**Background**

Small laboratories run sputter guns and plasma cleaners that need radio-frequency power. They need one unit that both makes the power and matches it to the plasma. An operator sits at the bench, and the load changes only with gas, pressure or target. We expect to sell 300 a year as a mid-priced laboratory instrument.

**Goals**

- Deliver 100 W continuously at 13.56 MHz, within 7 kHz.
- Match these loads, measured at the output socket:
  - guns behind up to 1 m of cable: 2 to 20 ohms, up to 25 ohms inductive
  - bare electrodes: 4 to 20 ohms, up to 200 ohms capacitive
- Show forward and reflected power during tuning.
- Survive any mismatch, including an open or shorted cable.
- Any match control set by hand turns with at most 0.2 N m and stays where it is left.
- Remove the RF without relying on software when the lid opens or the chamber's loop of potential-free door, vacuum and water contacts breaks.

**Constraints**

- Room air at 15 to 40 C; no cooling water.
- Mains 110 to 240 V through an IEC C13 cord. The chamber cable has an N plug, and the chamber's earth strap an M4 lug.
- The unit hangs by its front on two uprights 364 mm apart. Their four M4 threaded holes are 374 mm apart across and 70 mm in height.
- At most 430 mm wide, 120 mm high and 330 mm deep, with knobs and sockets but without plugs; at most 9 kg.
- IP20, at most 0.1 ohm from the earth pin to any panel, and CISPR 11 group 2, class A.
- The maker is a small electronics and sheet-metal workshop. It can pay for simple dies but not for moulds, and wires each unit by hand.

---

**What the plasma asks of the circuit**

At 100 W a 2 ohm load draws √(100/2) = 7.1 A rms, or 10 A peak. A 4 ohm electrode at 200 ohms capacitive draws 7.1 A peak and puts 1.4 kV peak on the output. Current paths and air gaps therefore govern the match, while heat governs the amplifier.

**Decisions**

1. **Tuning by hand.** Motors, drives and a phase detector would retune automatically. With an operator present and a load that seldom changes, two knobs and a display of both powers do the job at lower cost.

2. **Capacitor across the input, coil and capacitor in series.** A 2 ohm load needs √(50/2 − 1)/(2π × 13.56 MHz × 50) = 1,150 pF across the input; 20 ohms needs 287 pF. A 990 pF variable capacitor beside a fixed 200 pF one gives 1,190 pF, just 3% over the larger need. Tolerances can use that up, so the total must be measured and the fixed part enlarged if necessary. A roller coil could tune the series arm, but it would not block the plasma's DC self-bias. A series capacitor does both.

3. **A coil with a movable link.** Ten turns at 32 mm radius and 8.5 mm pitch give 0.0394 × 32² × 10²/(9 × 32 + 10 × 85) = 3.5 µH, or 298 ohms. A 200 ohm capacitive load needs about 276 ohms. The match isn't shown yet, as the case lowers the inductance and the straps add some: the coil is to be measured in place, and given more turns if it falls short. With a gun, however, the same coil would leave about 313 ohms for the series capacitor to cancel: 3.1 kV at 10 A peak. A silvered brass bar and jaw therefore clamp across up to five turns, shorting four and leaving about 1.3 µH. The link is set once for each chamber, with the cord unplugged and the lid off.

4. **Air capacitors from blanked vanes.** Vacuum capacitors would be smaller but too dear for this product. Both air capacitors share 0.61 mm aluminium vanes with about 1,270 mm² of overlap.
   - Load: 20 stator vanes with 0.455 mm gaps give 0.00885 × 1,270 × 40/0.455 = 988 pF.
   - Tune: 12 stator vanes with 1.165 mm gaps give 231 pF. Air at about 3 kV/mm holds 3.5 kV there, against an estimated 1.5 kV peak.

5. **Load spacers from one strip.** An error of 0.02 mm per spacer adds up to 0.4 mm over 20 pitches, nearly the whole load gap. Rotor and stator spacers blanked from the same 1.52 mm strip drift together. The tune gap is wider, so its 2.94 mm spacers are turned.

6. **One spring for contact, end thrust and friction.** Each rotor runs in a bronze bush at the front and on a 4 mm ball at the rear. A 0.76 mm phosphor bronze leaf, bent 4.5° past its fitted shape, presses the rotor onto the ball with an estimated 20 to 30 N. It also carries the current and holds the setting. The bush flange lies 0.3 mm in front of the leaf, so a pull cannot close the 0.455 mm gap.

7. **Staggered capacitors.** Side by side, the coil (69 mm) and two end frames (68 mm each) need 205 mm. The widest body that passes the uprights leaves 364 − 3 − 62 − 100 = 199 mm beside the supply and heat sink, before any clearances. One of the three must therefore stand behind another. The tune capacitor goes behind the load capacitor, where a strap of about 67 mm joins its rotor to the output jack. The shafts are 42.5 mm apart. Its stainless shaft passes the front capacitor's frame with 4.5 mm to spare. Steatite couplings rated at 4 kV isolate the knobs.

8. **Copper returns inside a steel case.** The output current would otherwise return through plated steel and screwed seams. A 20 mm silvered copper strap carries it from the jack's flange screws to the load rotor. A second strap joins that rotor to the partition, where the amplifier's cable enters.

9. **Shielding.** An aluminium partition separates the match from the electronics. Spring fingers bridge the 0.8 mm gaps at both cover lips and the partition top. Seams and earth faces are masked from powder.

10. **Forced air.** The power transistor loses an estimated 45 W when matched. The controller limits drive so that a mismatch costs 85 W at most. With the sink at its 65 C trip in 40 C air, the ten fins' 0.11 m² needs 85/(0.11 × 25) = 31 W/m²K. Still air gives about 6, so an 80 mm fan blows along the fins. A 6 mm copper spreader widens the heat path under the transistor.

11. **Interlocks in the power path.** The cover switch and chamber loop feed a relay coil in series. Its contacts cut the amplifier's 48 V without logic.

12. **A panel that carries the unit.** At the 9 kg limit, with the weight 130 mm back, each ear takes 88 × 130/87.5/2 = 65 N: the lower ones pull on their screws and the upper ones press on the uprights. Over the 20.5 mm to the case screws, a 30 mm strip of the 3.04 mm aluminium, less the 8.4 mm countersink, sees 65 × 20.5/33 = 40 MPa; 5052-H32 yields at about 160 MPa. The body is 360 mm wide, so it passes the uprights.

**Making 300 a year**

- Tray, cover, inner and rear panels: 1.52 mm galvanised steel, laser cut, bent and powder coated. Holes stay at least 3.8 mm, or 2.5 sheet thicknesses, clear of bends.
- Front panel: laser cut, countersunk, engraved 0.7 mm deep so that the marks survive the coat.
- Vanes and load spacers: blanked in simple dies, then tumbled, because burrs start arcs.
- Shafts, bushes and tune spacers: turned from bar.
- End frames and coil keeper: routed glass-epoxy. Coil comb: milled PTFE.
- Coil: wound from 5 mm copper tube, ends flattened, silver plated. A small hole in each leg drains the bath.
- Straps, leaves and link: laser cut, silver plated; straps and leaves are also bent.
- Heat sink: sawn from extrusion, then drilled and tapped.
- Partition (passivated aluminium) and capacitor feet (zinc-plated steel): laser cut and bent.
- Rotor bars and copper spreader: sawn and milled.
- Circuit boards: etched, placed and reflowed, with the coils soldered by hand.

Bought: 48 V 300 W supply, filtered inlet, fan, display, switches, knobs, couplings, insulators, connectors and fasteners.

**Assembly**

1. Press nuts, studs and standoffs into the sheets before coating.
2. Stack each rotor and stator, add frames, bar, ball and leaf, and centre the stator with its rod nuts.
3. Build the amplifier on its sink, and fit the controls and sockets to the front and rear panels.
4. Put control board, capacitors, straps, coil and link in the tray, then supply, partition and amplifier.
5. Add the rear and front panels, wiring and knobs.
6. Set the cover switch, calibrate, close and test.

**Check against the brief**

| Target | Verdict |
|---|---|
| 100 W continuous | To be tested; estimated 115 W at full drive |
| 13.56 MHz within 7 kHz | To be tested; crystal oscillator |
| Load range | To be tested; the calculated values cover it once the link is set, but narrowly at 2 ohms and at 200 ohms capacitive |
| Both powers shown | To be tested; the display is fitted, its firmware and calibration are still to be proved |
| Any mismatch | To be tested; depends on the controller's loss limit, and on the match's voltages with an open cable, still to be worked out |
| Control torque, setting held | To be tested; 30 N × 0.2 × 6.35 mm gives about 0.04 N m |
| RF off without software | To be tested on each unit; the relay circuit has no logic in it |
| 15 to 40 C | To be tested at 40 C |
| Mains, N plug, M4 lug | Met in fit: 100–240 V supply, C14 inlet, N jack, M4 stud; the jack's rating for 1.4 kV peak plus self-bias is to be confirmed before release |
| Uprights | Met: 360 mm body, slots at 374 × 70 mm |
| Size | Met: 390 × 105 × 296.5 mm, within 430 × 120 × 330 mm |
| 9 kg | To be weighed; estimated 7.5 kg |
| IP20 | Met: vents 3.5 mm, guard gaps 4.4 mm, against a 12.5 mm probe |
| Earth 0.1 ohm, CISPR 11 | To be tested |
| Mid-priced | Not costed |

**Accepted weak spots**

- An untuned load of the worst phase gets only about 10 W forward until the operator tunes it.
- The match knobs have no stops, so each setting occurs twice per turn.
- A very different chamber means opening the lid to move the link.
- A bench test needs a linked plug in the interlock socket.

design.py (build123d, millimetres) builds the pieces and their assembly, and ends with product, the parts list, where each made piece names the folder of its shop programs. Its other words: bodies: what moves as one, the first standing still; joins: how the copies of a body hold; joints: a tree, each at 0 in the pose drawn; holds_by: the pair that keeps a setting, or hand, or load; stops: copies that meet at the end of a range; order: each copy with the way it comes from, and how far; show: about six seconds of the product at work; yearly: how many are made in a year; spec: the ratings, loads, sizes and flows of such a product; harnesses: wires and cables with their ends, holds and runs, cut to length. Part 1 of 3:

FILE: design.py
"""100 W, 13.56 MHz plasma generator with a hand-tuned L-match in one case."""
from math import atan, degrees, hypot, pi, radians, sin, sqrt, tan

from build123d import *


# Case
WIDTH, DEPTH, HEIGHT, CASE_W = 390, 260, 105, 360
PANEL_T, SHEET = 3.04, 1.52  # stock gauges
EAR_X, EAR_Z, EAR_SLOT = 187, (17.5, 87.5), (10, 5)
SCREW_X, MIDDLE_SCREW_X, SCREW_Z = 166.5, -7, (15, 90)
SIDE_SCREW_Z, SCREW_INSET = (14, 86), 12
LABEL, LABEL_AT = (90, 50), (113, 50)
FLANGE, CORNER, COVER_PLAY = 20, 4, 0.4  # flange width, corner relief and play a side
WALL_X, WALL_FEET = 3, [(15, y) for y in (45, 125, 205)]  # shield partition
WALL_TOP, WALL_TOP_Y = (15, 176), 150  # its top flange
FINGERS, FINGER_GAP, FINGER_PITCH = (175, 7), 0.8, 5  # spring strips bond the cover to walls and partition
VENT, VENT_PITCH = (23, 3.5), (5.2, 26)  # a 4 mm pin does not pass
REAR_VENTS, WALL_VENTS = [((49, 52.5), 15, 3), ((108.8, 26.5), 8, 1), ((-144, 25), 8, 1)], ((80, 36), 21, 2)  # middle, columns, rows
CLEAR_M3, CLEAR_M4, CLINCH_M3, CLINCH_M4, TAP_DEPTH = 3.4, 4.5, 4.2, 5.4, 8
SINK_M3, SINK_M4 = (4.3, 6.3), (4.5, 8.4)  # hole and countersink for flush DIN 965 heads
LEAD_IN = 3.6  # chamfer of a tapped hole under such a head
INSIDE, BACK = PANEL_T + SHEET, DEPTH - SHEET

# Controls
DISPLAY, WINDOW, VIEW = (-99, 62), (77, 45.5), (68, 38)
DISPLAY_HOLES, DISPLAY_BEZEL, DISPLAY_POST = (88, 65), (78, 50, 7.8), 10  # 128 x 64 module
BUTTON_Z, BUTTON_PITCH, BEZEL_D = 17, 30, 18
MAINS_CAP, RF_CAP = (14.5, 7), (12, 5)  # diameter, height over the panel
LAMP_X, LAMP_Z, LAMP_D = -154, (76.5, 61.5), 8
BUTTON_THREAD, LAMP_THREAD, BUSH_THREAD = 16, 6, 10
BUTTON_DEPTH, LAMP_DEPTH, TAG, TAG_PITCH, STROKE = 22, 16, 5, 7, 2
MAINS_TAB, DISPLAY_HEADER = 8, (-7, 32.5)  # 2.8 mm tabs for insulated receptacles; the module's 20-pin row
POT, LOAD_X, TUNE_X, SHAFT_Z = (-30, 52.5), 98.5, 141, 48.5
POT_DEPTH, POT_LUG, POT_TAGS, POT_TURN = 12, 10, 8, 300
TICKS, TICK_R, TICK, TICK_DEPTH = 10, 20, (3.4, 1.2), 0.7
MATCH_KNOB, POWER_KNOB = (34, 29, 23.5, 17), (27, 23, 16.5, 15.5)  # skirt, grip, cap, height
FLUTES, KNOB_GAP, SKIRT_H, GRIP_Z, CAP_T = 7, 1.5, 3, 5.5, 0.46
POINTER = -2 * 360 / FLUTES  # two lobes from the set screw
MATCH_ANGLE, POWER_ANGLE = 180, 270  # where the set screws face
INSERT_D, INSERT_Z, INSERT_L, SET_SCREW_Z = 12.7, 3, 10, 8.5  # brass core of a knob
BORE, SPINDLE, FLAT, FLAT_L, SPINDLE_OUT = 6, 5.95, 2.5, 9, 14  # 6 mm knob spindles
BUSH_L, BUSH_HEAD, BUSH_AF, BUSH_BORE, BUSH_MOUTH = 10, 2, 14.287, 6.1, 7.5

# Air capacitors; lengths run back from the inside of the front frame
LOAD_Y, TUNE_Y = 50, 153  # staggered, as the shafts are close
VANE_T, ROTOR_R, HUB_R, VANE_PLAY = 0.61, 30, 6.5, 0.1
STATOR_W, STATOR_TOP, STATOR_NOTCH, ROD_AT = 64, 1, 8, 26
LOAD_VANES, TUNE_VANES = 20, 12  # stator vanes for 990 and 230 pF
STACK = LOAD_VANES * (VANE_T + SHEET)  # load spacers of rotor and stator come from one strip, so their pitches agree
FRAME_W, FRAME_T, FRAME_GAP = 68, 5, 65  # the rotor bar alone sets the gap; rod nuts and slotted feet follow it
FRAME_TOP, FRAME_FOOT, FRAME_RIDGE = 41.5, 45, 24
COLLAR_D, COLLAR_END, SEAT_D, SEAT_FLAT, SHAFT_END, JOURNAL = 12.7, 9, 8, 3.3, 57.5, 17
ROTOR_SPACER, STATOR_SPACER = (COLLAR_D, 8.1), (9.525, 4.2)  # outside and bore
BALL_D, CENTRE_D, CUP_D, PIVOT_D, PIVOT_HOLE, PIVOT_L = 4, 4, 3, 6, 6.1, 16  # ball pivot
BEARING_D, BEARING_L, BEARING_FLANGE = 9, 4.8, (11.112, 1.7)  # the flange stops the rotor short of the stator
BEARING_FIT, BEARING_BORE = 0.04, 6.03  # pressing closes the bore by 0.01
LEAF_T, LEAF_W, LEAF_LIFT, LEAF_KNEES = 0.76, 16, 2, (29, 12)
LEAF_PRELOAD = 4.5  # degrees that the free leaf is bent further, for 20 to 30 N
BUS, BUS_Z = 9.525, 37  # rotor terminal bar
FOOT_W, FOOT_H, FOOT_SCREW, FOOT_STUD, FOOT_SLOT = 30, 14.5, (9, 9), (16, 10.5), 2  # angle feet
COUPLING_HUB, COUPLING_RING, COUPLING_L, COUPLING_GAP, COUPLING_PITCH = 13, (19, 8), 26, 6, 16
EXTENSION_D, END_PLAY = 7.938, 0.3
ROD_L, WASHER_T, NUT_T, LUG_T, TOOTHED_T = 95, 0.8, 3.2, 0.8, 0.5  # M4 hardware
SMALL_WASHER_T, CONICAL_T = 0.5, 0.6  # M3 washers
CENTRE_DEPTH = CENTRE_D / 2 / tan(radians(30))
BALL_AT = SHAFT_END - CENTRE_DEPTH + BALL_D / 2 / sin(radians(30))
CUP_DEPTH = CUP_D / 2 / tan(radians(60))
PIVOT_AT = BALL_AT + BALL_D / 2 / sin(radians(60)) - CUP_DEPTH + PIVOT_L
TERMINAL = FRAME_T + WASHER_T + NUT_T
BUS_TOP = SHAFT_Z + BUS_Z + BUS / 2

# Coil and straps: with 240 to 1190 pF across the input they match 1.3 to 23 ohms behind a cable, and electrodes to 3 - j250 ohms
COIL_X, COIL_Y, COIL_R, COIL_TURNS, COIL_PITCH = 58, 138, 32, 10, 8.5  # 3.5 uH
TUBE_D, TUBE_WALL, COIL_LEG, COIL_FLAT, COIL_EYE = 5, 0.8, 32, 14, 6
COIL_VENT, COIL_VENT_D = 10, 1.5  # drains the plating bath
COMB_W, COMB_L, COMB_SLOT, COMB_STUD, KEEPER_W, KEEPER_T = 12, 118, 5.556, 54, 24, 5  # every turn is clamped
LINK_W, LINK_T, LINK_TURNS, LINK_END = 10, 3.04, 5, 3  # shorting link
SHORTED_TURNS = 4  # for a load behind 1 m of cable; the link moves forward for fewer, or comes off
POST_H, PADDER, INPUT_RUN_Y, LINK_RUN_Y = 15, (48, 60), 33, 235  # insulators, padding capacitor and strap runs
STRAP_T, STRAP_W, EARTH_STRAP_W, EARTH_STRAP_Z = 0.61, 12, 20, 82
STRAP_TOP = SHEET + POST_H + STRAP_T
POSTS = [(COIL_X - COIL_LEG + COIL_EYE, COIL_Y), (COIL_X + COIL_LEG - COIL_EYE, COIL_Y + COIL_TURNS * COIL_PITCH)]
COIL_Z, COIL_INSIDE, COIL_OUTSIDE = STRAP_TOP + TUBE_WALL + COIL_R, COIL_R - TUBE_D / 2, COIL_R + TUBE_D / 2
COMB_FLOOR, COMB_H = COIL_Z - COIL_OUTSIDE - SHEET, COIL_Z - sqrt(COIL_INSIDE ** 2 - (KEEPER_W / 2) ** 2) - SHEET
COMB_HOLES = [(-COMB_STUD, 0), (COMB_STUD, 0)]
COMB_SLOTS, LINK_HOLES = ([((i - (n - 1) / 2) * COIL_PITCH, 0) for i in range(n)] for n in (COIL_TURNS + 1, LINK_TURNS))

# Amplifier, about the middle of its board
AMP_AT, RF_BOARD, BOARD_T = (-56, 155), (100, 100), 1.6
SINK_W, SINK_L, SINK_H, SINK_BASE, SINK_LEG = 100, 120, 55, 8, 7
FINS, FIN_PITCH, FIN_ROOT, FIN_TIP, SINK_FOOT_Y = 10, 8, 2.8, 1.8, (-30, 50)
SPREADER, SPREADER_Y = (45, 31.75, 6), 28
SPREADER_HOLES = [(x, y) for x in (-16, 16) for y in (20, 36)]  # between fins
RF_POSTS = [(-40, -44), (0, -44), (40, -44), (40, 30), (-40, 30)]
FET_AT, FET_BODY, FET_OFFSET, FET_PITCH, FET_LEAD = (0, 32), (16, 21, 5), 4.3, 5.45, 7  # TO-247
CUTOUT_AT, CUTOUT_PITCH, CUTOUT_H = (-12, 60), 24, 11  # thermal switch
CUTOUT_HOLES = [(CUTOUT_AT[0] + s * CUTOUT_PITCH / 2, CUTOUT_AT[1]) for s in (-1, 1)]
SINK_FEET = [(s * (SINK_W - SINK_LEG) / 2, y) for s in (-1, 1) for y in SINK_FOOT_Y]

# Supply, control and rear panel
SUPPLY_AT, SUPPLY, SUPPLY_HOLES = (-143, 145), (62, 130, 40), (44, 100)
AC_SOCKET, DC_SOCKET, SUPPLY_TAB, SOCKET_H = (0, -56), (18, 20), (-22, 58), 8
CONTROL_AT, CONTROL_BOARD, CONTROL_POST = (-54, 69), (108, 62), 8
CONTROL_HOLES = [(x, y) for x in (-49, 0, 49) for y in (-26, 26)]
FAN_AT, FAN, FAN_T, FAN_HOLES, FAN_BORE, GUARD_T = (-56, 48), 80, 25, 71.5, 76, 1.6  # 80 mm fan, blowing inward
FAN_SCREW, FAN_PILOT, FAN_CLEAR = 5, 4.3, 5.3  # the screws form their threads in its frame
INLET_AT, INLET, INLET_HOLES, INLET_FLANGE = (-136, 76), (28, 31.5, 45), 40, 3  # IEC 60320 C14
INLET_TABS = {"L": (-7, -8), "N": (7, -8), "PE": (0, 8)}
EARTH_STUD, PANEL_STUD, BOND_STUD, TRAY_STUDS = (-166, 56), (-160, 44), (TUNE_X, 30), [(-130, 226), (-164, 62)]
JACK_Z, JACK_FLANGE, JACK_HOLES, JACK_T, JACK_PIN, JACK_BORE = 70, 25.4, 18.3, 2, 10, 16  # N jack
FEED_AT, FEED_OUT, FEED_PIN, FEED_FLAT = (60, 70), 9, 8, 2.7  # SMA bulkhead jack in a D hole
REMOTE_AT, REMOTE_THREAD, REMOTE_PIN = (-110, 46), 12, 13  # GX12 socket for the chamber's interlock loop
INTERLOCK_Y, INTERLOCK, INTERLOCK_HOLES = 42, (28, 16, 10), [(-11.1, -5.15), (11.1, 5.15)]  # V3 microswitch
PLUNGER, INTERLOCK_SET = (-9.1, 13.9), 2  # place, and pressed height over the lower hole (trips at 14.7); a slot sets it
INTERLOCK_Z = HEIGHT - SHEET - PLUNGER[1] - INTERLOCK_HOLES[0][1]
MAINS_TIES, SWITCH_TIE, SADDLE_EYE = [(150, 68), (85, 68)], (-131, 58), 13
FAN_TIES, REMOTE_TIES = [(205, 88), (110, 88)], [(-123, 196), (-123, 125)]
LINK_NETS = ("RF_ON", "GND", "SENSE", "DRIVE", "REF", "FWD")
PANEL_NETS = ("+12V", "LAMP_RF", "+12V", "LAMP_ALARM", "ON", "GND", "OFF", "GND")
POT_NETS = ("+5V", "SET", "GND")
DISPLAY_PINS = {1: "GND", 2: "+5V", 4: "LCD_CS", 5: "LCD_DATA", 6: "LCD_CLOCK", 15: "GND", 17: "+5V", 19: "+5V", 20: "GND"}  # 15 serial, 17 reset, 19 and 20 backlight

UP, DOWN = (Align.CENTER, Align.CENTER, Align.MIN), (Align.CENTER, Align.CENTER, Align.MAX)
CUT, FLIP = Mode.SUBTRACT, Rot(180, 0, 0)


def to_front(x, z, y=0):
    return Pos(x, y, z) * Rot(90, 0, 0)


def to_rear(x, z, y=DEPTH):
    return Pos(x, y, z) * Rot(-90, 0, 0)


def to_side(side, x, y, z):
    return Plane((x, y, z), x_dir=(0, side, 0), z_dir=(side, 0, 0)).location


def under(x, y):
    return Pos(x, y, 0) * FLIP


def behind(place, distance):
    return place * Pos(0, 0, -distance)


def corners(centre, pitch):
    return [(centre[0] + i * pitch[0] / 2, centre[1] + j * pitch[1] / 2) for i in (-1, 1) for j in (-1, 1)]


# Places that several pieces share
BUTTONS = [(DISPLAY[0] + i * BUTTON_PITCH, BUTTON_Z) for i in (-1, 0, 1)]
LAMPS = [(LAMP_X, z) for z in LAMP_Z]
DIALS = [(LOAD_X, SHAFT_Z), (TUNE_X, SHAFT_Z)]
RODS = [(-ROD_AT, -ROD_AT), (ROD_AT, -ROD_AT)]
FRAME_FEET = [(s * FOOT_SCREW[0], SHEET + FOOT_SCREW[1] - SHAFT_Z) for s in (-1, 1)]
CAPACITORS = [(LOAD_X, LOAD_Y + FRAME_GAP / 2), (TUNE_X, TUNE_Y + FRAME_GAP / 2)]
FEET = [Pos(*p, SHEET) * Rot(0, 0, a) * Pos(0, FRAME_GAP / 2 + FRAME_T) for p in CAPACITORS for a in (180, 0)]
FOOT_SLOTS = [(s * FOOT_STUD[0], FOOT_STUD[1]) for s in (-1, 1)]
COMB_AT = Pos(COIL_X, COIL_Y + COIL_TURNS * COIL_PITCH / 2, SHEET) * Rot(0, 0, 90)
LINK_AT = Pos(COIL_X, COIL_Y + (SHORTED_TURNS + 0.5 - LINK_TURNS / 2) * COIL_PITCH, COIL_Z) * Rot(0, 0, 90)
END_Y = (PANEL_T + SCREW_INSET, DEPTH - SCREW_INSET)
OUTER_SCREWS = [(x, z) for x in (-SCREW_X, SCREW_X) for z in SCREW_Z]
MIDDLE_SCREWS = [(MIDDLE_SCREW_X, z) for z in SCREW_Z]
SIDE_SCREWS = [to_side(s, s * CASE_W / 2, y, z) for s in (-1, 1) for y in END_Y for z in SIDE_SCREW_Z]
COVER_SCREWS = [Pos(x, y, HEIGHT) for y in END_Y for x in (-SCREW_X, 0, SCREW_X)]
END_SCREWS = [under(x, y) for y in END_Y for x in (-SCREW_X, 0, SCREW_X)]
UNIT_SCREWS = [under(*p) for p in (*POSTS, PADDER, *WALL_FEET, *corners(SUPPLY_AT, SUPPLY_HOLES))]
SINK_SCREWS = [Pos(*AMP_AT) * under(*p) for p in SINK_FEET]
CONTROL_POSTS = [Pos(*CONTROL_AT) * Pos(*p) for p in CONTROL_HOLES]
FAN_SCREWS = corners(FAN_AT, (FAN_HOLES, FAN_HOLES))
JACK_SCREWS = corners((TUNE_X, JACK_Z), (JACK_HOLES, JACK_HOLES))
INLET_SCREWS = [(INLET_AT[0] + s * INLET_HOLES / 2, INLET_AT[1]) for s in (-1, 1)]
INTERLOCK_AT = to_side(-1, WALL_X, INTERLOCK_Y, INTERLOCK_Z)
TIE_MOUNTS = [to_side(-1, WALL_X, *p) for p in FAN_TIES] + [Pos(*p, SHEET + SUPPLY[2]) * Rot(0, 0, 90) for p in REMOTE_TIES]
TIE_SADDLES = [to_side(1, SHEET - CASE_W / 2, *p) for p in MAINS_TIES] + [Pos(*SWITCH_TIE, SHEET) * Rot(0, 0, -90)]
SMALL_STUDS = [f * Pos(*p) for f in FEET for p in FOOT_SLOTS] + [p * Pos(0, -SADDLE_EYE) for p in TIE_SADDLES]
COMB_STUDS = [COMB_AT * Pos(*p) for p in COMB_HOLES]
LIP_X, COVER_Y = CASE_W / 2 - SHEET - FINGER_GAP, (PANEL_T + DEPTH) / 2
EARTH_LUGS = [*[to_front(*EARTH_STUD, BACK - TOOTHED_T - i * (LUG_T + NUT_T + TOOTHED_T)) for i in (0, 1)],
              *[Pos(*p, SHEET + TOOTHED_T) for p in TRAY_STUDS], to_rear(*PANEL_STUD, INSIDE + TOOTHED_T)]
EARTH_STRAP_AT = (LOAD_Y + FRAME_GAP / 2, EARTH_STRAP_Z)
WALL_NUTS_M4 = [to_rear(*p, INSIDE + SHEET) for p in MIDDLE_SCREWS]
WALL_NUTS_M3 = [
    *[Pos(*p, 2 * SHEET) for p in WALL_FEET],
    *[to_front(*p, BACK - SHEET) for p in MIDDLE_SCREWS],
    to_side(-1, WALL_X, *EARTH_STRAP_AT)]
FLANGE_NUTS = {face: [behind(p, 2 * SHEET) * FLIP for p in SIDE_SCREWS + COVER_SCREWS + END_SCREWS if abs(p.position.Y - face) < FLANGE]
               for face in (PANEL_T, DEPTH)}
FOOT_NUTS = [to_rear(s * FOOT_SCREW[0], FOOT_SCREW[1], SHEET) for s in (-1, 1)]
CLINCHED = [*[("Partition-1", p) for p in WALL_NUTS_M3],
            *[("Inner panel-1", p) for p in FLANGE_NUTS[PANEL_T]],
            *[("Rear panel-1", p) for p in FLANGE_NUTS[DEPTH] + [to_front(*p, BACK) for p in INLET_SCREWS]],
            *[(f"Capacitor foot-{n}", foot * p) for n, foot in enumerate(FEET, 1) for p in FOOT_NUTS]]


def folded(plane, path, width, t=SHEET, radius=None):
    """A bent strip along its middle line, half its width to each side of the plane."""
    with BuildPart() as strip:
        with BuildSketch(plane):
            with BuildLine():
                FilletPolyline(*path, radius=(radius or t) + t / 2)
            trace(line_width=t)
        extrude(amount=width / 2, both=True)
    return strip.part


def turned(*profile):
    """A body of revolution about z from (radius, z) corners."""
    with BuildPart() as body:
        with BuildSketch(Plane.XZ):
            Polygon(*profile, align=None)
        revolve(axis=Axis.Z)
    return body.part


def ring(outside, bore, length):
    with BuildPart() as body:
        Cylinder(outside / 2, length, align=UP)
        Hole(bore / 2)
    return body.part


# The case: its sheets share one origin, at the middle of the front bottom edge

def make_front_panel():
    with BuildPart() as panel:
        with BuildSketch() as face:
            Rectangle(WIDTH, HEIGHT, align=(Align.CENTER, Align.MIN))
            fillet(face.vertices(), 1)
            with Locations(*[(x, z) for x in (-EAR_X, EAR_X) for z in EAR_Z]):
                SlotOverall(*EAR_SLOT, mode=CUT)
            with Locations(DISPLAY):
                RectangleRounded(*WINDOW, 0.5, mode=CUT)
            add(control_holes(), mode=CUT)
        extrude(amount=-PANEL_T)
        with Locations(*OUTER_SCREWS, *MIDDLE_SCREWS):
            CounterSinkHole(SINK_M4[0] / 2, SINK_M4[1] / 2, PANEL_T, 90)
        with BuildSketch():
            with Locations(*DIALS), PolarLocations(TICK_R, TICKS, 90):
                SlotOverall(*TICK)
        extrude(amount=-TICK_DEPTH, mode=CUT)
    return panel.part


def control_holes():
    with BuildSketch() as holes:
        for places, thread in ((BUTTONS, BUTTON_THREAD), (LAMPS, LAMP_THREAD), ([POT, *DIALS], BUSH_THREAD)):
            with Locations(*places):
                Circle(thread / 2 + 0.15)
    return holes.sketch


def make_tray():
    x = (CASE_W - SHEET) / 2
    with BuildPart() as tray:
        add(folded(Plane.XZ.offset(-(PANEL_T + DEPTH) / 2), [(-x, HEIGHT), (-x, SHEET / 2), (x, SHEET / 2), (x, HEIGHT)], DEPTH - PANEL_T))
        with Locations(*SIDE_SCREWS, *END_SCREWS, *UNIT_SCREWS, *SINK_SCREWS):
            CounterSinkHole(SINK_M3[0] / 2, SINK_M3[1] / 2, SHEET, 90)
        with Locations(*CONTROL_POSTS):
            Hole(CLINCH_M3 / 2, SHEET)
        with Locations(*TRAY_STUDS, *COMB_STUDS):
            Hole(2, SHEET)
        with Locations(*SMALL_STUDS):
            Hole(1.5, SHEET)
    return tray.part


def make_cover():
    x, z, y = LIP_X - SHEET / 2, HEIGHT - SHEET / 2, COVER_Y
    lip = DEPTH - PANEL_T - 2 * (FLANGE + CORNER)  # the lips lap inside the walls
    with BuildPart() as cover:
        with BuildSketch(Plane((0, y, HEIGHT))):
            Rectangle(CASE_W - 2 * (SHEET + COVER_PLAY), DEPTH - PANEL_T)
            with Locations((-x, 0), (x, 0)):
                RectangleRounded(4.2 * SHEET, lip + 2 * SHEET, 0.5, mode=CUT)
        extrude(amount=-SHEET)
        add(folded(Plane.XZ.offset(-y), [(-x, z - 10), (-x, z), (x, z), (x, z - 10)], lip))
        with Locations(*COVER_SCREWS):
            CounterSinkHole(SINK_M3[0] / 2, SINK_M3[1] / 2, SHEET, 90)
    return cover.part


def end_pan(face, inward):
    x, y, tip = CASE_W / 2 - 1.5 * SHEET, face + inward * SHEET / 2, face + inward * FLANGE
    low, high = 1.5 * SHEET, HEIGHT - 1.5 * SHEET
    with BuildPart() as pan:
        add(folded(Plane.XY.offset(HEIGHT / 2), [(-x, tip), (-x, y), (x, y), (x, tip)], HEIGHT - 2 * (SHEET + CORNER)))
        add(folded(Plane.YZ, [(tip, low), (y, low), (y, high), (tip, high)], CASE_W - 2 * (SHEET + CORNER)))
        with Locations(*FLANGE_NUTS[face]):
            Hole(CLINCH_M3 / 2, SHEET)
    return pan.part


def make_inner_panel():
    with BuildPart() as panel:
        add(end_pan(PANEL_T, 1))
        with BuildSketch(Plane.XZ.offset(-INSIDE)):
            add(control_holes())
            with Locations(DISPLAY):
                RectangleRounded(*VIEW, 0.5)
            with Locations(*corners(DISPLAY, DISPLAY_HOLES)):
                Circle(CLINCH_M3 / 2)
            with Locations(*OUTER_SCREWS):
                Circle(CLINCH_M4 / 2)
            with Locations(*MIDDLE_SCREWS):
                Circle(CLEAR_M4 / 2)
            with Locations((POT[0], POT[1] + POT_LUG)):
                Circle(1.5)
            with Locations(PANEL_STUD):
                Circle(3)
        extrude(amount=SHEET, mode=CUT)
    return panel.part


def make_rear_panel():
    with BuildPart() as panel:
        add(end_pan(DEPTH, -1))
        with BuildSketch(Plane.XZ.offset(-DEPTH)):
            for places, d in (([FAN_AT], FAN_BORE), (FAN_SCREWS, FAN_CLEAR), (MIDDLE_SCREWS + JACK_SCREWS, CLEAR_M3), ([(TUNE_X, JACK_Z)], JACK_BORE),
                              (INLET_SCREWS, CLINCH_M3), ([EARTH_STUD, BOND_STUD], 4), ([REMOTE_AT], REMOTE_THREAD + 0.3)):
                with Locations(*places):
                    Circle(d / 2)
            with Locations(INLET_AT):
                RectangleRounded(INLET[0] + 0.5, INLET[1] + 0.5, 1)
            for place, columns, rows in REAR_VENTS:
                with Locations(place), GridLocations(*VENT_PITCH, columns, rows):
                    SlotOverall(*VENT, rotation=90)
        extrude(amount=SHEET, mode=CUT)
    return panel.part


def make_partition():
    x, tip, low, high = WALL_X + SHEET / 2, WALL_X + SHEET - FLANGE, 1.5 * SHEET, HEIGHT - 1.5 * SHEET - FINGER_GAP
    near, far, face = INSIDE + SHEET / 2, BACK - SHEET / 2, Plane.YZ.offset(WALL_X)
    with BuildPart() as wall:
        add(folded(Plane.XY.offset(HEIGHT / 2), [(tip, near), (x, near), (x, far), (tip, far)], HEIGHT - 2 * (SHEET + CORNER)))
        add(folded(Plane.XZ.offset(-(near + far) / 2), [(WALL_X + FLANGE, low), (x, low), (x, HEIGHT / 2)], far - near - 2 * FLANGE))
        add(folded(Plane.XZ.offset(-WALL_TOP_Y), [(WALL_X + WALL_TOP[0], high), (x, high), (x, HEIGHT / 2)], WALL_TOP[1]))
        with BuildSketch(face), Locations((INTERLOCK_Y, HEIGHT - SHEET - 0.3)):  # ear for the interlock
            Rectangle(INTERLOCK[0] + 4, INTERLOCK[1], align=(Align.CENTER, Align.MAX))
        extrude(amount=SHEET)
        for places, d in ((WALL_NUTS_M3, CLINCH_M3), (WALL_NUTS_M4, CLINCH_M4), ([INTERLOCK_AT * Pos(*INTERLOCK_HOLES[1])], CLEAR_M3)):
            with Locations(*places):
                Hole(d / 2, SHEET)
        with BuildSketch(face):
            with Locations(FEED_AT):
                Circle(3.25)
                with Locations((0, FEED_FLAT + 0.05)):
                    Rectangle(7, 1, align=(Align.CENTER, Align.MIN), mode=CUT)
            with Locations(WALL_VENTS[0]), GridLocations(*VENT_PITCH, *WALL_VENTS[1:]):
                SlotOverall(*VENT, rotation=90)
            with Locations((INTERLOCK_Y - INTERLOCK_HOLES[0][0], INTERLOCK_Z + INTERLOCK_HOLES[0][1])):
                SlotCenterToCenter(INTERLOCK_SET, CLEAR_M3, rotation=90)
            with Locations((WALL_TOP_Y, high)), GridLocations(WALL_TOP[1] + 2, 0, 2, 1):  # bend reliefs
                SlotOverall(10, 2, rotation=90)
        extrude(amount=SHEET, mode=CUT)
    return wall.part


# Knobs and shafts: z points at the user, flats and set screws face +x

def knob(skirt, grip, cap, height):  # a stock knob; its brass core is drawn as one with it
    r, root, rim = grip / 2, grip / 2 + 0.4, skirt / 2
    outline = [(rim - 0.1, SKIRT_H), (root, GRIP_Z), (r, height - 0.8), (r - 0.8, height), (cap / 2 + 0.1, height)]
    flute = 0.22 * grip
    with BuildPart() as body:
        add(turned((0, INSERT_Z), (rim - 3.2, INSERT_Z), (rim - 3, 0), (rim, 0), *outline,
                   (cap / 2 + 0.05, height - CAP_T), (0, height - CAP_T)))
        with Locations((0, 0, GRIP_Z)), PolarLocations(r + flute - 1.2, FLUTES, 180 / FLUTES):
            Cone(flute - 0.4, flute, height - GRIP_Z, align=UP, mode=CUT)
        pointer = Plane.XZ.rotated((0, 0, POINTER))  # a vee groove from the cap to the rim
        for side, depth in ((-0.6, -0.1), (0, 0.4), (0.6, -0.1)):
            with BuildSketch(pointer.offset(side)), Locations((-depth, -depth)):
                Polygon(*outline[:-1], (cap / 2 - 1, height), (cap / 2 - 1, height + 2), (rim + 2, height + 2), (rim + 2, SKIRT_H), align=None)
        loft(ruled=True, mode=CUT)
        with Locations((0, 0, INSERT_Z)):
            Cylinder(BORE / 2, INSERT_L, align=UP, mode=CUT)
        for start, d in ((0, 3), (INSERT_D / 2, CLEAR_M3)):
            with Locations(to_side(1, start, 0, SET_SCREW_Z)):
                Cylinder(d / 2, rim, align=UP, mode=CUT)
    return body.part


def knob_cap(d):
    with BuildPart() as cap:
        Cylinder(d / 2, CAP_T, align=DOWN)
    return cap.part


def make_panel_bush():  # M10 x 0.75
    with BuildPart() as bush:
        with BuildSketch():
            RegularPolygon(BUSH_AF / 2, 6, major_radius=False)
        extrude(amount=BUSH_HEAD)
        Cylinder(BUSH_THREAD / 2, BUSH_L, align=DOWN)
        chamfer(bush.edges().sort_by(Axis.Z)[0], 0.5)
        with Locations(Pos(0, 0, -BUSH_L) * FLIP):
            CounterSinkHole(BUSH_BORE / 2, BUSH_MOUTH / 2, counter_sink_angle=60)
    return bush.part


def extension_length(capacitor_y):
    return SPINDLE_OUT + capacitor_y - JOURNAL - COUPLING_GAP


EXTENSION_NOSE, EXTENSION_TAIL = SPINDLE_OUT + BUSH_L + END_PLAY, (COUPLING_L - COUPLING_GAP) / 2 + 1


def extension(length):  # its shoulder behind the bush takes a pull on the knob
    with BuildPart() as shaft:
        Cylinder(SPINDLE / 2, length, align=DOWN)
        chamfer(shaft.edges().filter_by(GeomType.CIRCLE), 0.3)
        with Locations((0, 0, -EXTENSION_NOSE)):
            Cylinder(EXTENSION_D / 2, length - EXTENSION_NOSE - EXTENSION_TAIL, align=DOWN)
        with Locations((FLAT + 1, 0, 0), (FLAT + 1, 0, -length)):
            Box(2, BORE, 2 * FLAT_L, mode=CUT)
    return shaft.part


def make_load_shaft():
    return extension(extension_length(LOAD_Y))


def make_tune_shaft():
    return extension(extension_length(TUNE_Y))


def make_coupling():  # brass hubs on crossed leaf springs and a steatite ring, drawn as one
    with BuildPart() as coupling:
        Cylinder(COUPLING_HUB / 2, COUPLING_L)
        Cylinder(COUPLING_RING[0] / 2, COUPLING_RING[1])
        Hole(BORE / 2)
        with Locations(*[to_side(1, 0, 0, s * COUPLING_PITCH / 2) for s in (-1, 1)]):
            Cylinder(1.5, COUPLING_HUB, align=UP, mode=CUT)
    return coupling.part


# Air capacitors

def make_rotor_shaft():  # M8 x 0.75 at the rear
    with BuildPart() as shaft:
        add(turned((0, JOURNAL), (SPINDLE / 2 - 0.3, JOURNAL), (SPINDLE / 2, JOURNAL - 0.3), (SPINDLE / 2, -LEAF_LIFT - LEAF_T),
                   (COLLAR_D / 2, -LEAF_LIFT - LEAF_T), (COLLAR_D / 2, -COLLAR_END), (SEAT_D / 2, -COLLAR_END), (SEAT_D / 2, 0.5 - SHAFT_END),
                   (SEAT_D / 2 - 0.5, -SHAFT_END), (CENTRE_D / 2, -SHAFT_END), (0, CENTRE_DEPTH - SHAFT_END)))
        with Locations((FLAT + 1, 0, JOURNAL)):
            Box(2, BORE, FLAT_L, align=DOWN, mode=CUT)
        with Locations((SEAT_FLAT + 1, 0, -COLLAR_END)):
            Box(2, SEAT_D, SHAFT_END, align=DOWN, mode=CUT)
    return shaft.part


def make_rotor_vane():  # fully meshed when the pointer stands upright
    with BuildPart() as vane:
        with BuildSketch() as blank:
            Circle(ROTOR_R)
            Rectangle(ROTOR_R + 1, 3 * ROTOR_R, rotation=POINTER, align=(Align.MIN, Align.CENTER), mode=CUT)
            Circle(HUB_R)
            fillet(blank.edges().filter_by(GeomType.LINE).vertices(), 1.5)
            with BuildSketch(mode=CUT) as eye:
                Circle((SEAT_D + VANE_PLAY) / 2)
                with Locations((SEAT_FLAT + VANE_PLAY / 2 + 1, 0)):
                    Rectangle(2, SEAT_D, mode=CUT)
                fillet(eye.edges().filter_by(GeomType.LINE).vertices(), 0.5)
        extrude(amount=VANE_T)
    return vane.part


def make_stator_vane():
    with BuildPart() as vane:
        with BuildSketch() as blank:
            with Locations((0, -STATOR_TOP)):
                Rectangle(STATOR_W, STATOR_W / 2 - STATOR_TOP, align=(Align.CENTER, Align.MAX))
            Circle(STATOR_NOTCH, mode=CUT)
            fillet(blank.vertices(), 2)
            with Locations(*RODS):
                Circle(STATOR_SPACER[1] / 2, mode=CUT)
        extrude(amount=VANE_T)
    return vane.part


def spacer_length(vanes):
    return STACK / vanes - VANE_T


def stator_ends(vanes):
    start = COLLAR_END + STACK / vanes / 2
    return start, start + STACK - spacer_length(vanes)


def make_load_rotor_spacer():
    return ring(*ROTOR_SPACER, spacer_length(LOAD_VANES))


def make_tune_rotor_spacer():
    return ring(*ROTOR_SPACER, spacer_length(TUNE_VANES))


def make_load_stator_spacer():
    return ring(*STATOR_SPACER, spacer_length(LOAD_VANES))


def make_tune_stator_spacer():
    return ring(*STATOR_SPACER, spacer_length(TUNE_VANES))


def end_frame(bore):
    x, ridge = FRAME_W / 2, FRAME_RIDGE / 2
    with BuildPart() as frame:
        with BuildSketch() as plate:
            Polygon((-x, -FRAME_FOOT), (x, -FRAME_FOOT), (x, 0), (ridge, FRAME_TOP), (-ridge, FRAME_TOP), (-x, 0), align=None)
            fillet(plate.vertices(), 4)
        extrude(amount=FRAME_T)
        Hole(bore / 2)
        with Locations(*RODS):
            Hole(STATOR_SPACER[1] / 2)
        with Locations((0, BUS_Z), *FRAME_FEET):
            Hole(CLEAR_M3 / 2)
    return frame.part


def make_front_frame():
    return end_frame(BEARING_D)


def make_rear_frame():  # a nut on each face sets and locks the pivot screw
    return end_frame(PIVOT_HOLE)


def make_rotor_bush():
    r, bore, rim, top = (BEARING_D + BEARING_FIT) / 2, BEARING_BORE / 2, BEARING_FLANGE[0] / 2, BEARING_L
    return turned((bore, top), (r - 0.4, top), (r, top - 0.4), (r, 0), (rim, 0), (rim, -BEARING_FLANGE[1]), (bore, -BEARING_FLANGE[1]))


def make_contact_leaf():  # presses the rotor onto its ball, carries its current and holds the setting
    root, blade = -LEAF_T / 2, -LEAF_T / 2 - LEAF_LIFT
    with BuildPart() as leaf:
        add(folded(Plane.YZ, [(FRAME_TOP, root), (LEAF_KNEES[0], root), (LEAF_KNEES[1], blade), (-LEAF_W / 2, blade)], LEAF_W, LEAF_T, 3))
        Hole(BORE / 2 + 1)
        with Locations((0, BUS_Z)):
            Hole(CLEAR_M3 / 2)
    return leaf.part


BUS_TAPS = [Pos(0, 0, -LEAF_T), Pos(0, 0, -FRAME_GAP) * FLIP]


def make_rotor_bar():
    with BuildPart() as bar:
        with Locations(BUS_TAPS[0]):
            Box(BUS, BUS, FRAME_GAP - LEAF_T, align=DOWN)
        with Locations(*BUS_TAPS):
            Hole(1.5, TAP_DEPTH)
            Hole(1.25, TAP_DEPTH + 2)
        with Locations(to_rear(0, -FRAME_GAP / 2, 0)):
            Hole(1.5)
    return bar.part


def make_capacitor_foot():
    with BuildPart() as foot:
        add(folded(Plane.YZ, [(SHEET / 2, FOOT_H), (SHEET / 2, SHEET / 2), (FOOT_STUD[1], SHEET / 2)], FOOT_W))
        with BuildSketch(), Locations((0, FOOT_STUD[1])):
            RectangleRounded(2 * FOOT_STUD[0] + 9, 10, 2)
        extrude(amount=SHEET)
        with BuildSketch(), Locations(*FOOT_SLOTS):
            SlotCenterToCenter(FOOT_SLOT, CLEAR_M3, rotation=90)
        extrude(amount=SHEET, mode=CUT)
        with Locations(*FOOT_NUTS):
            Hole(CLINCH_M3 / 2, SHEET)
    return foot.part


# Coil and straps

def coil_end():
    """A leg along +x whose end is pressed flat and pierced."""
    neck, wide = COIL_LEG - COIL_FLAT - 1.2 * TUBE_D, pi * (TUBE_D - TUBE_WALL) / 2 + TUBE_WALL
    section = Plane.YZ.rotated((0, 0, degrees(atan(COIL_PITCH / (2 * pi * COIL_R)))))
    with BuildPart() as leg:
        with BuildSketch(section):
            Circle(TUBE_D / 2)
            Circle(TUBE_D / 2 - TUBE_WALL, mode=CUT)
        extrude(amount=neck, dir=(1, 0, 0))
        with BuildSketch(Pos(neck, 0) * section.location):
            Circle(TUBE_D / 2)
        with BuildSketch(Plane.YZ.offset(COIL_LEG - COIL_FLAT)) as flat:
            SlotOverall(wide, 2 * TUBE_WALL)
        loft()
        extrude(flat.sketch, COIL_FLAT)
        with Locations((COIL_LEG - COIL_EYE, 0)):
            Hole(CLEAR_M3 / 2)
        with Locations((COIL_VENT, 0)):
            Hole(COIL_VENT_D / 2)
    return leg.part


def make_coil():
    with BuildPart() as turn:
        with BuildLine() as path:
            Helix(COIL_PITCH, COIL_PITCH, COIL_R, lefthand=True)
        with BuildSketch(Plane(path.line @ 0, z_dir=path.line % 0)):
            Circle(TUBE_D / 2)
            Circle(TUBE_D / 2 - TUBE_WALL, mode=CUT)
        sweep(is_frenet=True)
    with BuildPart() as coil:
        with Locations(*[Plane((0, i * COIL_PITCH, COIL_R), x_dir=(0, 0, -1), z_dir=(0, 1, 0)) for i in range(COIL_TURNS)]):
            add(turn.part)
        with Locations(Rot(0, 0, 180), Pos(0, COIL_TURNS * COIL_PITCH)):
            add(coil_end())
    return coil.part


def make_coil_comb():
    with BuildPart() as comb:
        Box(COMB_L, COMB_W, COMB_H, align=UP)
        with Locations((0, 0, COMB_FLOOR)), Locations(*COMB_SLOTS):
            Box(COMB_SLOT, COMB_W, COMB_H, align=UP, mode=CUT)
        with Locations(*COMB_HOLES):
            Hole(CLEAR_M4 / 2)
    return comb.part


def make_coil_keeper():  # its edges press the turns into the comb
    with BuildPart() as keeper:
        with BuildSketch():
            SlotOverall(COMB_L, KEEPER_W)
        extrude(amount=KEEPER_T)
        with Locations(*COMB_HOLES):
            Hole(CLEAR_M4 / 2)
    return keeper.part


def link_bar(hole):
    with BuildPart() as bar:
        with BuildSketch():
            RectangleRounded(LINK_TURNS * COIL_PITCH + 2 * LINK_END, LINK_W, 1.5)
        extrude(amount=LINK_T)
        with Locations(*LINK_HOLES):
            Hole(hole / 2)
    return bar.part


def make_shorting_bar():
    return link_bar(CLEAR_M3)


def make_shorting_jaw():  # tapped M3; the screws pass between the turns
    return link_bar(3)


def stator_strap(x, y, path, holes):
    """From an end of a capacitor's left stator rod, level with the insulators' tops."""
    x, z, eye = x - ROD_AT, STRAP_TOP - STRAP_T / 2, SHAFT_Z - ROD_AT
    path = [(x, path[0][1]), *path]
    with BuildPart() as strap:
        add(folded(Plane.YZ.offset(x), [(y, eye + STRAP_W / 2), (y, z), (path[0][1], z)], STRAP_W, STRAP_T))
        with BuildSketch(Plane.XY.offset(STRAP_TOP)):
            for a, b in zip(path, path[1:]):
                SlotCenterPoint((Vector(a) + Vector(b)) / 2, b, STRAP_W)
        extrude(amount=-STRAP_T)
        with Locations(*[(*p, STRAP_TOP) for p in holes]):
            Hole(CLEAR_M3 / 2, STRAP_T)
        with Locations(to_rear(x, eye, y)):
            Hole(CLEAR_M4 / 2, STRAP_T)
    return strap.part


def make_input_strap():
    return stator_strap(LOAD_X, LOAD_Y - TERMINAL - STRAP_T / 2, [(PADDER[0], INPUT_RUN_Y), PADDER, POSTS[0]], [PADDER, POSTS[0]])


def make_link_strap():
    return stator_strap(TUNE_X, TUNE_Y + FRAME_GAP + TERMINAL + STRAP_T / 2, [(POSTS[1][0], LINK_RUN_Y), POSTS[1]], [POSTS[1]])


def rotor_strap(reach, drop, width, eye):
    """From the top of a rotor bar along +x, with a tab turned down at its end."""
    with BuildPart() as strap:
        add(folded(Plane.XZ, [(-6, STRAP_T / 2), (reach - STRAP_T / 2, STRAP_T / 2), (reach - STRAP_T / 2, -drop - 6)], width, STRAP_T))
        Hole(CLEAR_M3 / 2)
        with Locations(to_side(1, reach, 0, -drop)):
            Hole(eye / 2, STRAP_T)
    return strap.part


def make_earth_strap():
    return rotor_strap(LOAD_X - WALL_X - SHEET, BUS_TOP - EARTH_STRAP_Z, EARTH_STRAP_W, CLEAR_M3)


def make_output_strap():
    return rotor_strap(DEPTH - JACK_PIN + 2 - TUNE_Y - FRAME_GAP / 2, BUS_TOP - JACK_Z, STRAP_W, 3.2)


def make_return_strap():  # from the output jack's flange screws to the load rotor
    y, z, plate = BACK - STRAP_T / 2, BUS_TOP + 1.5 * STRAP_T, JACK_FLANGE + 2
    with BuildPart() as strap:
        add(folded(Plane.YZ.offset(LOAD_X), [(CAPACITORS[0][1] - EARTH_STRAP_W / 2, z), (y, z), (y, JACK_Z)], EARTH_STRAP_W, STRAP_T))
        with BuildSketch(Plane.XZ.offset(-BACK)):
            with Locations((LOAD_X - EARTH_STRAP_W / 2, JACK_Z)):
                RectangleRounded(TUNE_X - LOAD_X + (EARTH_STRAP_W + plate) / 2, plate, 3, align=(Align.MIN, Align.CENTER))
            with Locations((TUNE_X, JACK_Z)):
                Circle(JACK_BORE / 2, mode=CUT)
            with Locations(*JACK_SCREWS):
                Circle(CLEAR_M3 / 2, mode=CUT)
        extrude(amount=STRAP_T)
        with Locations(CAPACITORS[0]):
            Hole(CLEAR_M3 / 2)
    return strap.part


# Amplifier and boards

def sink_profile(skim=0):
    with BuildSketch() as profile:
        Rectangle(SINK_W, SINK_H + skim, align=(Align.CENTER, Align.MIN))
        Rectangle(SINK_W - 2 * SINK_LEG, SINK_H - SINK_BASE, align=(Align.CENTER, Align.MIN), mode=CUT)
        with GridLocations(FIN_PITCH, 0, FINS, 1):
            Polygon((-FIN_TIP / 2, 1), (FIN_TIP / 2, 1), (FIN_ROOT / 2, SINK_H - SINK_BASE), (-FIN_ROOT / 2, SINK_H - SINK_BASE), align=None)
        fillet(profile.vertices(), 0.8)
    return profile.sketch


def make_heat_sink():
    with BuildPart() as sink:
        with BuildSketch(Plane.XZ.offset(RF_BOARD[1] / 2)):
            add(sink_profile())
        extrude(amount=-SINK_L)
        with Locations((0, 0, SINK_H)), Locations(*SPREADER_HOLES, *RF_POSTS, *CUTOUT_HOLES, FET_AT):
            Hole(1.5, SINK_BASE + 1)
        with Locations(*[under(*p) for p in SINK_FEET]):
            CounterSinkHole(1.5, LEAD_IN / 2, TAP_DEPTH, 90)
            Hole(1.25, TAP_DEPTH + 2)
    return sink.part


def make_spreader():
    with BuildPart() as spreader:
        with Locations((0, SPREADER_Y)):
            Box(*SPREADER, align=UP)
        with Locations(*SPREADER_HOLES, FET_AT):
            Hole(CLEAR_M3 / 2)
    return spreader.part


def make_rf_board():
    with BuildPart() as board:
        with BuildSketch():
            RectangleRounded(*RF_BOARD, 2)
            with Locations((FET_AT[0], FET_AT[1] - FET_OFFSET)):
                RectangleRounded(FET_BODY[0] + 2, FET_BODY[1] + 2, 1, mode=CUT)
            with Locations(*SPREADER_HOLES, *RF_POSTS):
                Circle(1.6, mode=CUT)
        extrude(amount=BOARD_T)
    return board.part


def make_control_board():
    with BuildPart() as board:
        with BuildSketch():
            RectangleRounded(*CONTROL_BOARD, 2)
            with Locations(*CONTROL_HOLES):
                Circle(1.6, mode=CUT)
        extrude(amount=BOARD_T)
    return board.part


# Bought fasteners

def cross_recessed(blank, d, top):
    with BuildPart() as screw:
        add(blank)
        for plane in (Plane.XZ, Plane.YZ):
            with BuildSketch(plane):
                Polygon((-0.5 * d, top), (-0.15 * d, top - 0.5 * d), (0.15 * d, top - 0.5 * d), (0.5 * d, top), align=None)
            extrude(amount=0.11 * d, both=True, mode=CUT)
    return screw.part


def pan_screw(d, length):
    r, h = {2.5: (2.5, 2.1), 3: (2.8, 2.4), 5: (4.2, 2.4)}[d]
    return cross_recessed(turned((0, -length), (d / 2, -length), (d / 2, 0), (r, 0), (r, 0.45 * h), (0.6 * r, h), (0, h)), d, h)


def flush_screw(d, length):
    r, h = {3: (2.8, 1.65), 4: (3.75, 2.2)}[d]
    return cross_recessed(turned((0, -length), (d / 2, -length), (d / 2, -h), (r, r - d / 2 - h), (r, 0), (0, 0)), d, 0)


def set_screw(d, length, cupped=False):
    with BuildPart() as screw:
        Cylinder(d / 2, length, align=DOWN)
        chamfer(screw.edges().sort_by(Axis.Z)[0], 0.12 * d)
        with BuildSketch():
            RegularPolygon(d / 4, 6, major_radius=False)
        extrude(amount=-d / 2, mode=CUT)
        if cupped:
            with Locations((0, 0, -length)):
                Cone(CUP_D / 2, 0, CUP_DEPTH, align=UP, mode=CUT)
    return screw.part


def nut(d, flats, height):
    with BuildPart() as body:
        with BuildSketch():
            RegularPolygon(flats / 2, 6, major_radius=False)
            Circle(d / 2, mode=CUT)
        extrude(amount=height)
    return body.part


def clinch_nut(d, shank, body, height):
    return turned((d / 2, -0.9), (shank / 2, -0.9), (shank / 2, 0), (body / 2, 0), (body / 2, height), (d / 2, height))


def stud(d, length):
    return turned((0, 0), (d / 2, 0), (d / 2, length - 0.12 * d), (0.38 * d, length), (0, length))


def make_weld_stud():
    return turned((0, 0), (2.75, 0), (2.75, 0.8), (2, 0.8), (2, 10), (0, 10))


def lock_nut(d, flats, hexagon, height):
    with BuildPart() as body:
        add(nut(d, flats, hexagon))
        add(ring(flats - 0.4, d, height))
    return body.part


def make_board_pillar():
    with BuildPart() as pillar:
        add(nut(3, 5, SPREADER[2]))
        with Locations((0, 0, 1)):
            Cylinder(1.5, 7, align=DOWN)
    return pillar.part


def tie_bridge():
    with BuildPart() as bridge:
        Box(8, 6, 4.5, align=UP)
        with Locations((0, 0, SHEET)):
            Box(4, 6, 1.8, align=UP, mode=CUT)
    return bridge.part


def make_tie_mount():
    with BuildPart() as mount:
        Box(19, 19, SHEET, align=UP)
        add(tie_bridge())
    return mount.part


def make_tie_saddle():
    with BuildPart() as saddle:
        with Locations((0, -SADDLE_EYE / 2)):
            Box(9, SADDLE_EYE + 9, SHEET, align=UP)
        add(tie_bridge())
        with Locations((0, -SADDLE_EYE)):
            Hole(CLEAR_M3 / 2)
    return saddle.part


def make_finger_strip():
    edge, crest, t = FINGERS[1] / 2, FINGER_GAP + 0.3, 0.1
    with BuildPart() as strip:
        with BuildSketch(Plane.YZ):
            Polygon((-edge, 0), (-1, 0), (2, crest - t), (edge, 0.4), (edge, 0.4 + t), (2, crest), (-1, t), (-edge, t), align=None)
        extrude(amount=FINGERS[0] / 2, both=True)
        with Locations((0, -1)), GridLocations(FINGER_PITCH, 0, FINGERS[0] // FINGER_PITCH - 1, 1):
            Box(0.5, FINGERS[1], 2 * crest, align=(Align.CENTER, Align.MIN, Align.MIN), mode=CUT)
    return strip.part


# Bought units: z = 0 is the face that they mount on

def button_body(cap, bezel_top, poles, tag=TAG):
    r, bore, top = BUTTON_THREAD / 2, cap[0] / 2 + 0.1, cap[1] - STROKE
    with BuildPart() as body:
        add(turned((0, -BUTTON_DEPTH), (r - 0.5, -BUTTON_DEPTH), (r - 0.5, -12), (r, -12), (r, 0), (BEZEL_D / 2, 0), (BEZEL_D / 2, top - 1.5),
                   (bezel_top / 2, top), (bore, top), (bore, -6 - STROKE), (0, -6 - STROKE)))
        with Locations((0, 0, -BUTTON_DEPTH)), GridLocations(TAG_PITCH, TAG_PITCH, 2, poles):
            Box(2.8, 0.5, tag, align=DOWN)
    return body.part


def button_cap(d, height):
    with BuildPart() as cap:
        with Locations((0, 0, height)):
            Cylinder(d / 2, height + 6, align=DOWN)
        fillet(cap.edges().sort_by(Axis.Z)[-1], 1.2)
    return cap.part


def make_lamp():
    with BuildPart() as lamp:
        Cylinder(LAMP_D / 2, 1.2, align=UP)
        Cylinder(2.8, 3.6, align=UP)
        fillet(lamp.edges().sort_by(Axis.Z)[-1], 2.2)
        Cylinder(LAMP_THREAD / 2, LAMP_DEPTH, align=DOWN)
    return lamp.part


def make_display():  # 12864 module with a 20-way 2.54 mm header
    with BuildPart() as module:
        Box(93, 70, BOARD_T, align=DOWN)
        with GridLocations(*DISPLAY_HOLES, 2, 2):
            Hole(1.4)
        Box(*DISPLAY_BEZEL, align=UP)
        with Locations(DISPLAY_HEADER):
            Box(50.8, 5, BOARD_T + SOCKET_H, align=DOWN)
    return module.part


def make_potentiometer():
    with BuildPart() as pot:
        Cylinder(12, POT_DEPTH, align=DOWN)
        Cylinder(BUSH_THREAD / 2, 8, align=UP)
        Cylinder(BORE / 2, 8, align=UP, mode=CUT)
        with Locations((0, POT_LUG)):
            Cylinder(1.35, 1.4, align=UP)
        with Locations((0, -POT_TAGS, -POT_DEPTH)), GridLocations(TAG_PITCH, 0, 3, 1):
            Box(2.5, 0.5, TAG, align=DOWN)
    return pot.part


def make_pot_spindle():
    with BuildPart() as spindle:
        Cylinder(SPINDLE / 2, INSIDE + SPINDLE_OUT, align=UP)
        with Locations((FLAT + 1, 0, INSIDE + SPINDLE_OUT)):
            Box(2, BORE, FLAT_L, align=DOWN, mode=CUT)
    return spindle.part


def make_supply():
    with BuildPart() as supply:
        Box(*SUPPLY, align=UP)
        with GridLocations(*SUPPLY_HOLES, 2, 2), Locations(FLIP):
            CounterSinkHole(1.5, LEAD_IN / 2, 6, 90)
        with Locations((*AC_SOCKET, SUPPLY[2])):
            Box(12, 9, SOCKET_H, align=UP)
        with Locations((*DC_SOCKET, SUPPLY[2])):
            Box(9, 16, SOCKET_H, align=UP)
        with Locations((*SUPPLY_TAB, SUPPLY[2])):
            Box(6.3, 0.8, SOCKET_H, align=UP)
    return supply.part


def make_inlet():
    with BuildPart() as inlet:
        with BuildSketch():
            RectangleRounded(INLET_HOLES + 10, INLET[1] + 4, 4)
            with GridLocations(INLET_HOLES, 0, 2, 1):
                Circle(CLEAR_M3 / 2, mode=CUT)
        extrude(amount=INLET_FLANGE)
        with BuildSketch():
            RectangleRounded(*INLET[:2], 1.5)
        extrude(amount=-INLET[2])
        with BuildSketch(Plane((0, -5, INLET_FLANGE))) as mouth:
            Rectangle(24.5, 16.5)
            chamfer(mouth.vertices().group_by(Axis.Y)[0], 4.5)
        extrude(amount=-17, mode=CUT)
        with Locations((0, -5, INLET_FLANGE - 17)), Locations((-7, 2), (7, 2), (0, -2)):
            Box(2, 4, 15, align=UP)
        with Locations((0, 10, INLET_FLANGE)):  # fuse drawer
            Box(24, 9, 1, align=UP)
        with Locations(*[(x, -z, -INLET[2]) for x, z in INLET_TABS.values()]):
            Box(6.3, 0.8, SOCKET_H, align=DOWN)
    return inlet.part


def make_fan():  # the impeller is drawn as one with its frame
    with BuildPart() as fan:
        with BuildSketch():
            RectangleRounded(FAN, FAN, 4)
            Circle(FAN_BORE / 2, mode=CUT)
            Circle(16)
            with GridLocations(FAN_HOLES, FAN_HOLES, 2, 2):
                Circle(FAN_PILOT / 2, mode=CUT)
        extrude(amount=FAN_T)
        with Locations((0, 0, FAN_T)), PolarLocations(27, 4):
            Box(24, 4, 3, align=DOWN)
        with Locations((0, 0, 11)), PolarLocations(25, 7):
            Box(22, 18, 1.2, rotation=(40, 0, 0))
    return fan.part


def make_fan_guard():
    with BuildPart() as guard:
        with BuildSketch():
            for r in range(38, 4, -6):
                Circle(r)
                Circle(r - GUARD_T, mode=CUT)
            for angle in (45, -45):
                Rectangle(hypot(FAN_HOLES, FAN_HOLES), GUARD_T, rotation=angle)
            with GridLocations(FAN_HOLES, FAN_HOLES, 2, 2):
                Circle(4.2)
                Circle(FAN_CLEAR / 2, mode=CUT)
        extrude(amount=GUARD_T)
    return guard.part

def make_output_jack():  # N type, 5/8-24 UNEF
    with BuildPart() as jack:
        with BuildSketch():
            RectangleRounded(JACK_FLANGE, JACK_FLANGE, 3)
            with GridLocations(JACK_HOLES, JACK_HOLES, 2, 2):
                Circle(1.6, mode=CUT)
        extrude(amount=JACK_T)
        add(turned((0, -JACK_PIN), (1.5, -JACK_PIN), (1.5, -3), (7.5, -3), (7.5, JACK_T), (7, JACK_T), (7, 6), (7.94, 6), (7.94, 16.5),
                   (7, 16.5), (7, 18), (4.25, 18), (4.25, 8.8), (1.5, 8.8), (1.5, 14), (0.85, 14), (0.85, 8.8), (0, 8.8)))
    return jack.part


def make_feedthrough():  # SMA, 1/4-36 UNS
    with BuildPart() as jack:
        with BuildSketch(Plane.XY.offset(-SHEET)):
            RegularPolygon(4.75, 6, major_radius=False)
        extrude(amount=-2)
        with Locations((0, 0, -SHEET)):
            Cylinder(3.175, SHEET + FEED_OUT, align=UP)
        with Locations((0, FEED_FLAT + 1, -SHEET)):
            Box(7, 2, SHEET + FEED_OUT, align=UP, mode=CUT)
        Cylinder(0.9, FEED_PIN, align=DOWN)
    return jack.part


def make_interlock_socket():  # GX12, two pins
    r = REMOTE_THREAD / 2
    with BuildPart() as shell:
        add(turned((0, -8), (r, -8), (r, 0), (7.5, 0), (7.5, 1.5), (r, 1.5), (r, 7), (4.5, 7), (4.5, -2), (0, -2)))
        with Locations((0, 0, -REMOTE_PIN)), GridLocations(4, 0, 2, 1):
            Cylinder(0.5, REMOTE_PIN + 4, align=UP)
    return shell.part


def make_transistor():
    with BuildPart() as fet:
        with Locations((0, -FET_OFFSET)):
            Box(*FET_BODY, align=UP)
        Hole(1.8)
        with Locations((0, -FET_OFFSET - (FET_BODY[1] + FET_LEAD) / 2, BOARD_T)), GridLocations(FET_PITCH, 0, 3, 1):
            Box(2, FET_LEAD, 0.6, align=UP)
    return fet.part


def make_thermal_switch():
    with BuildPart() as switch:
        with BuildSketch():
            SlotCenterToCenter(CUTOUT_PITCH, 7)
            with GridLocations(CUTOUT_PITCH, 0, 2, 1):
                Circle(CLEAR_M3 / 2, mode=CUT)
        extrude(amount=0.6)
        Cylinder(8, CUTOUT_H, align=UP)
        with Locations((0, 0, CUTOUT_H)), GridLocations(10, 0, 2, 1):
            Box(0.8, 4.8, SOCKET_H, align=UP)
    return switch.part


def make_interlock():  # the plunger is drawn fixed where the cover holds it down
    with BuildPart() as switch:
        Box(*INTERLOCK, align=UP)
        with Locations(*INTERLOCK_HOLES):
            Hole(1.6)
        with Locations((PLUNGER[0], 0, INTERLOCK[2] / 2)):
            Box(3, HEIGHT - SHEET - INTERLOCK_Z, 4, align=(Align.CENTER, Align.MIN, Align.CENTER))
        with Locations((0, -(INTERLOCK[1] + TAG) / 2, INTERLOCK[2] / 2)), GridLocations(TAG_PITCH, 0, 2, 1):
            Box(0.5, TAG, 2.8)
    return switch.part
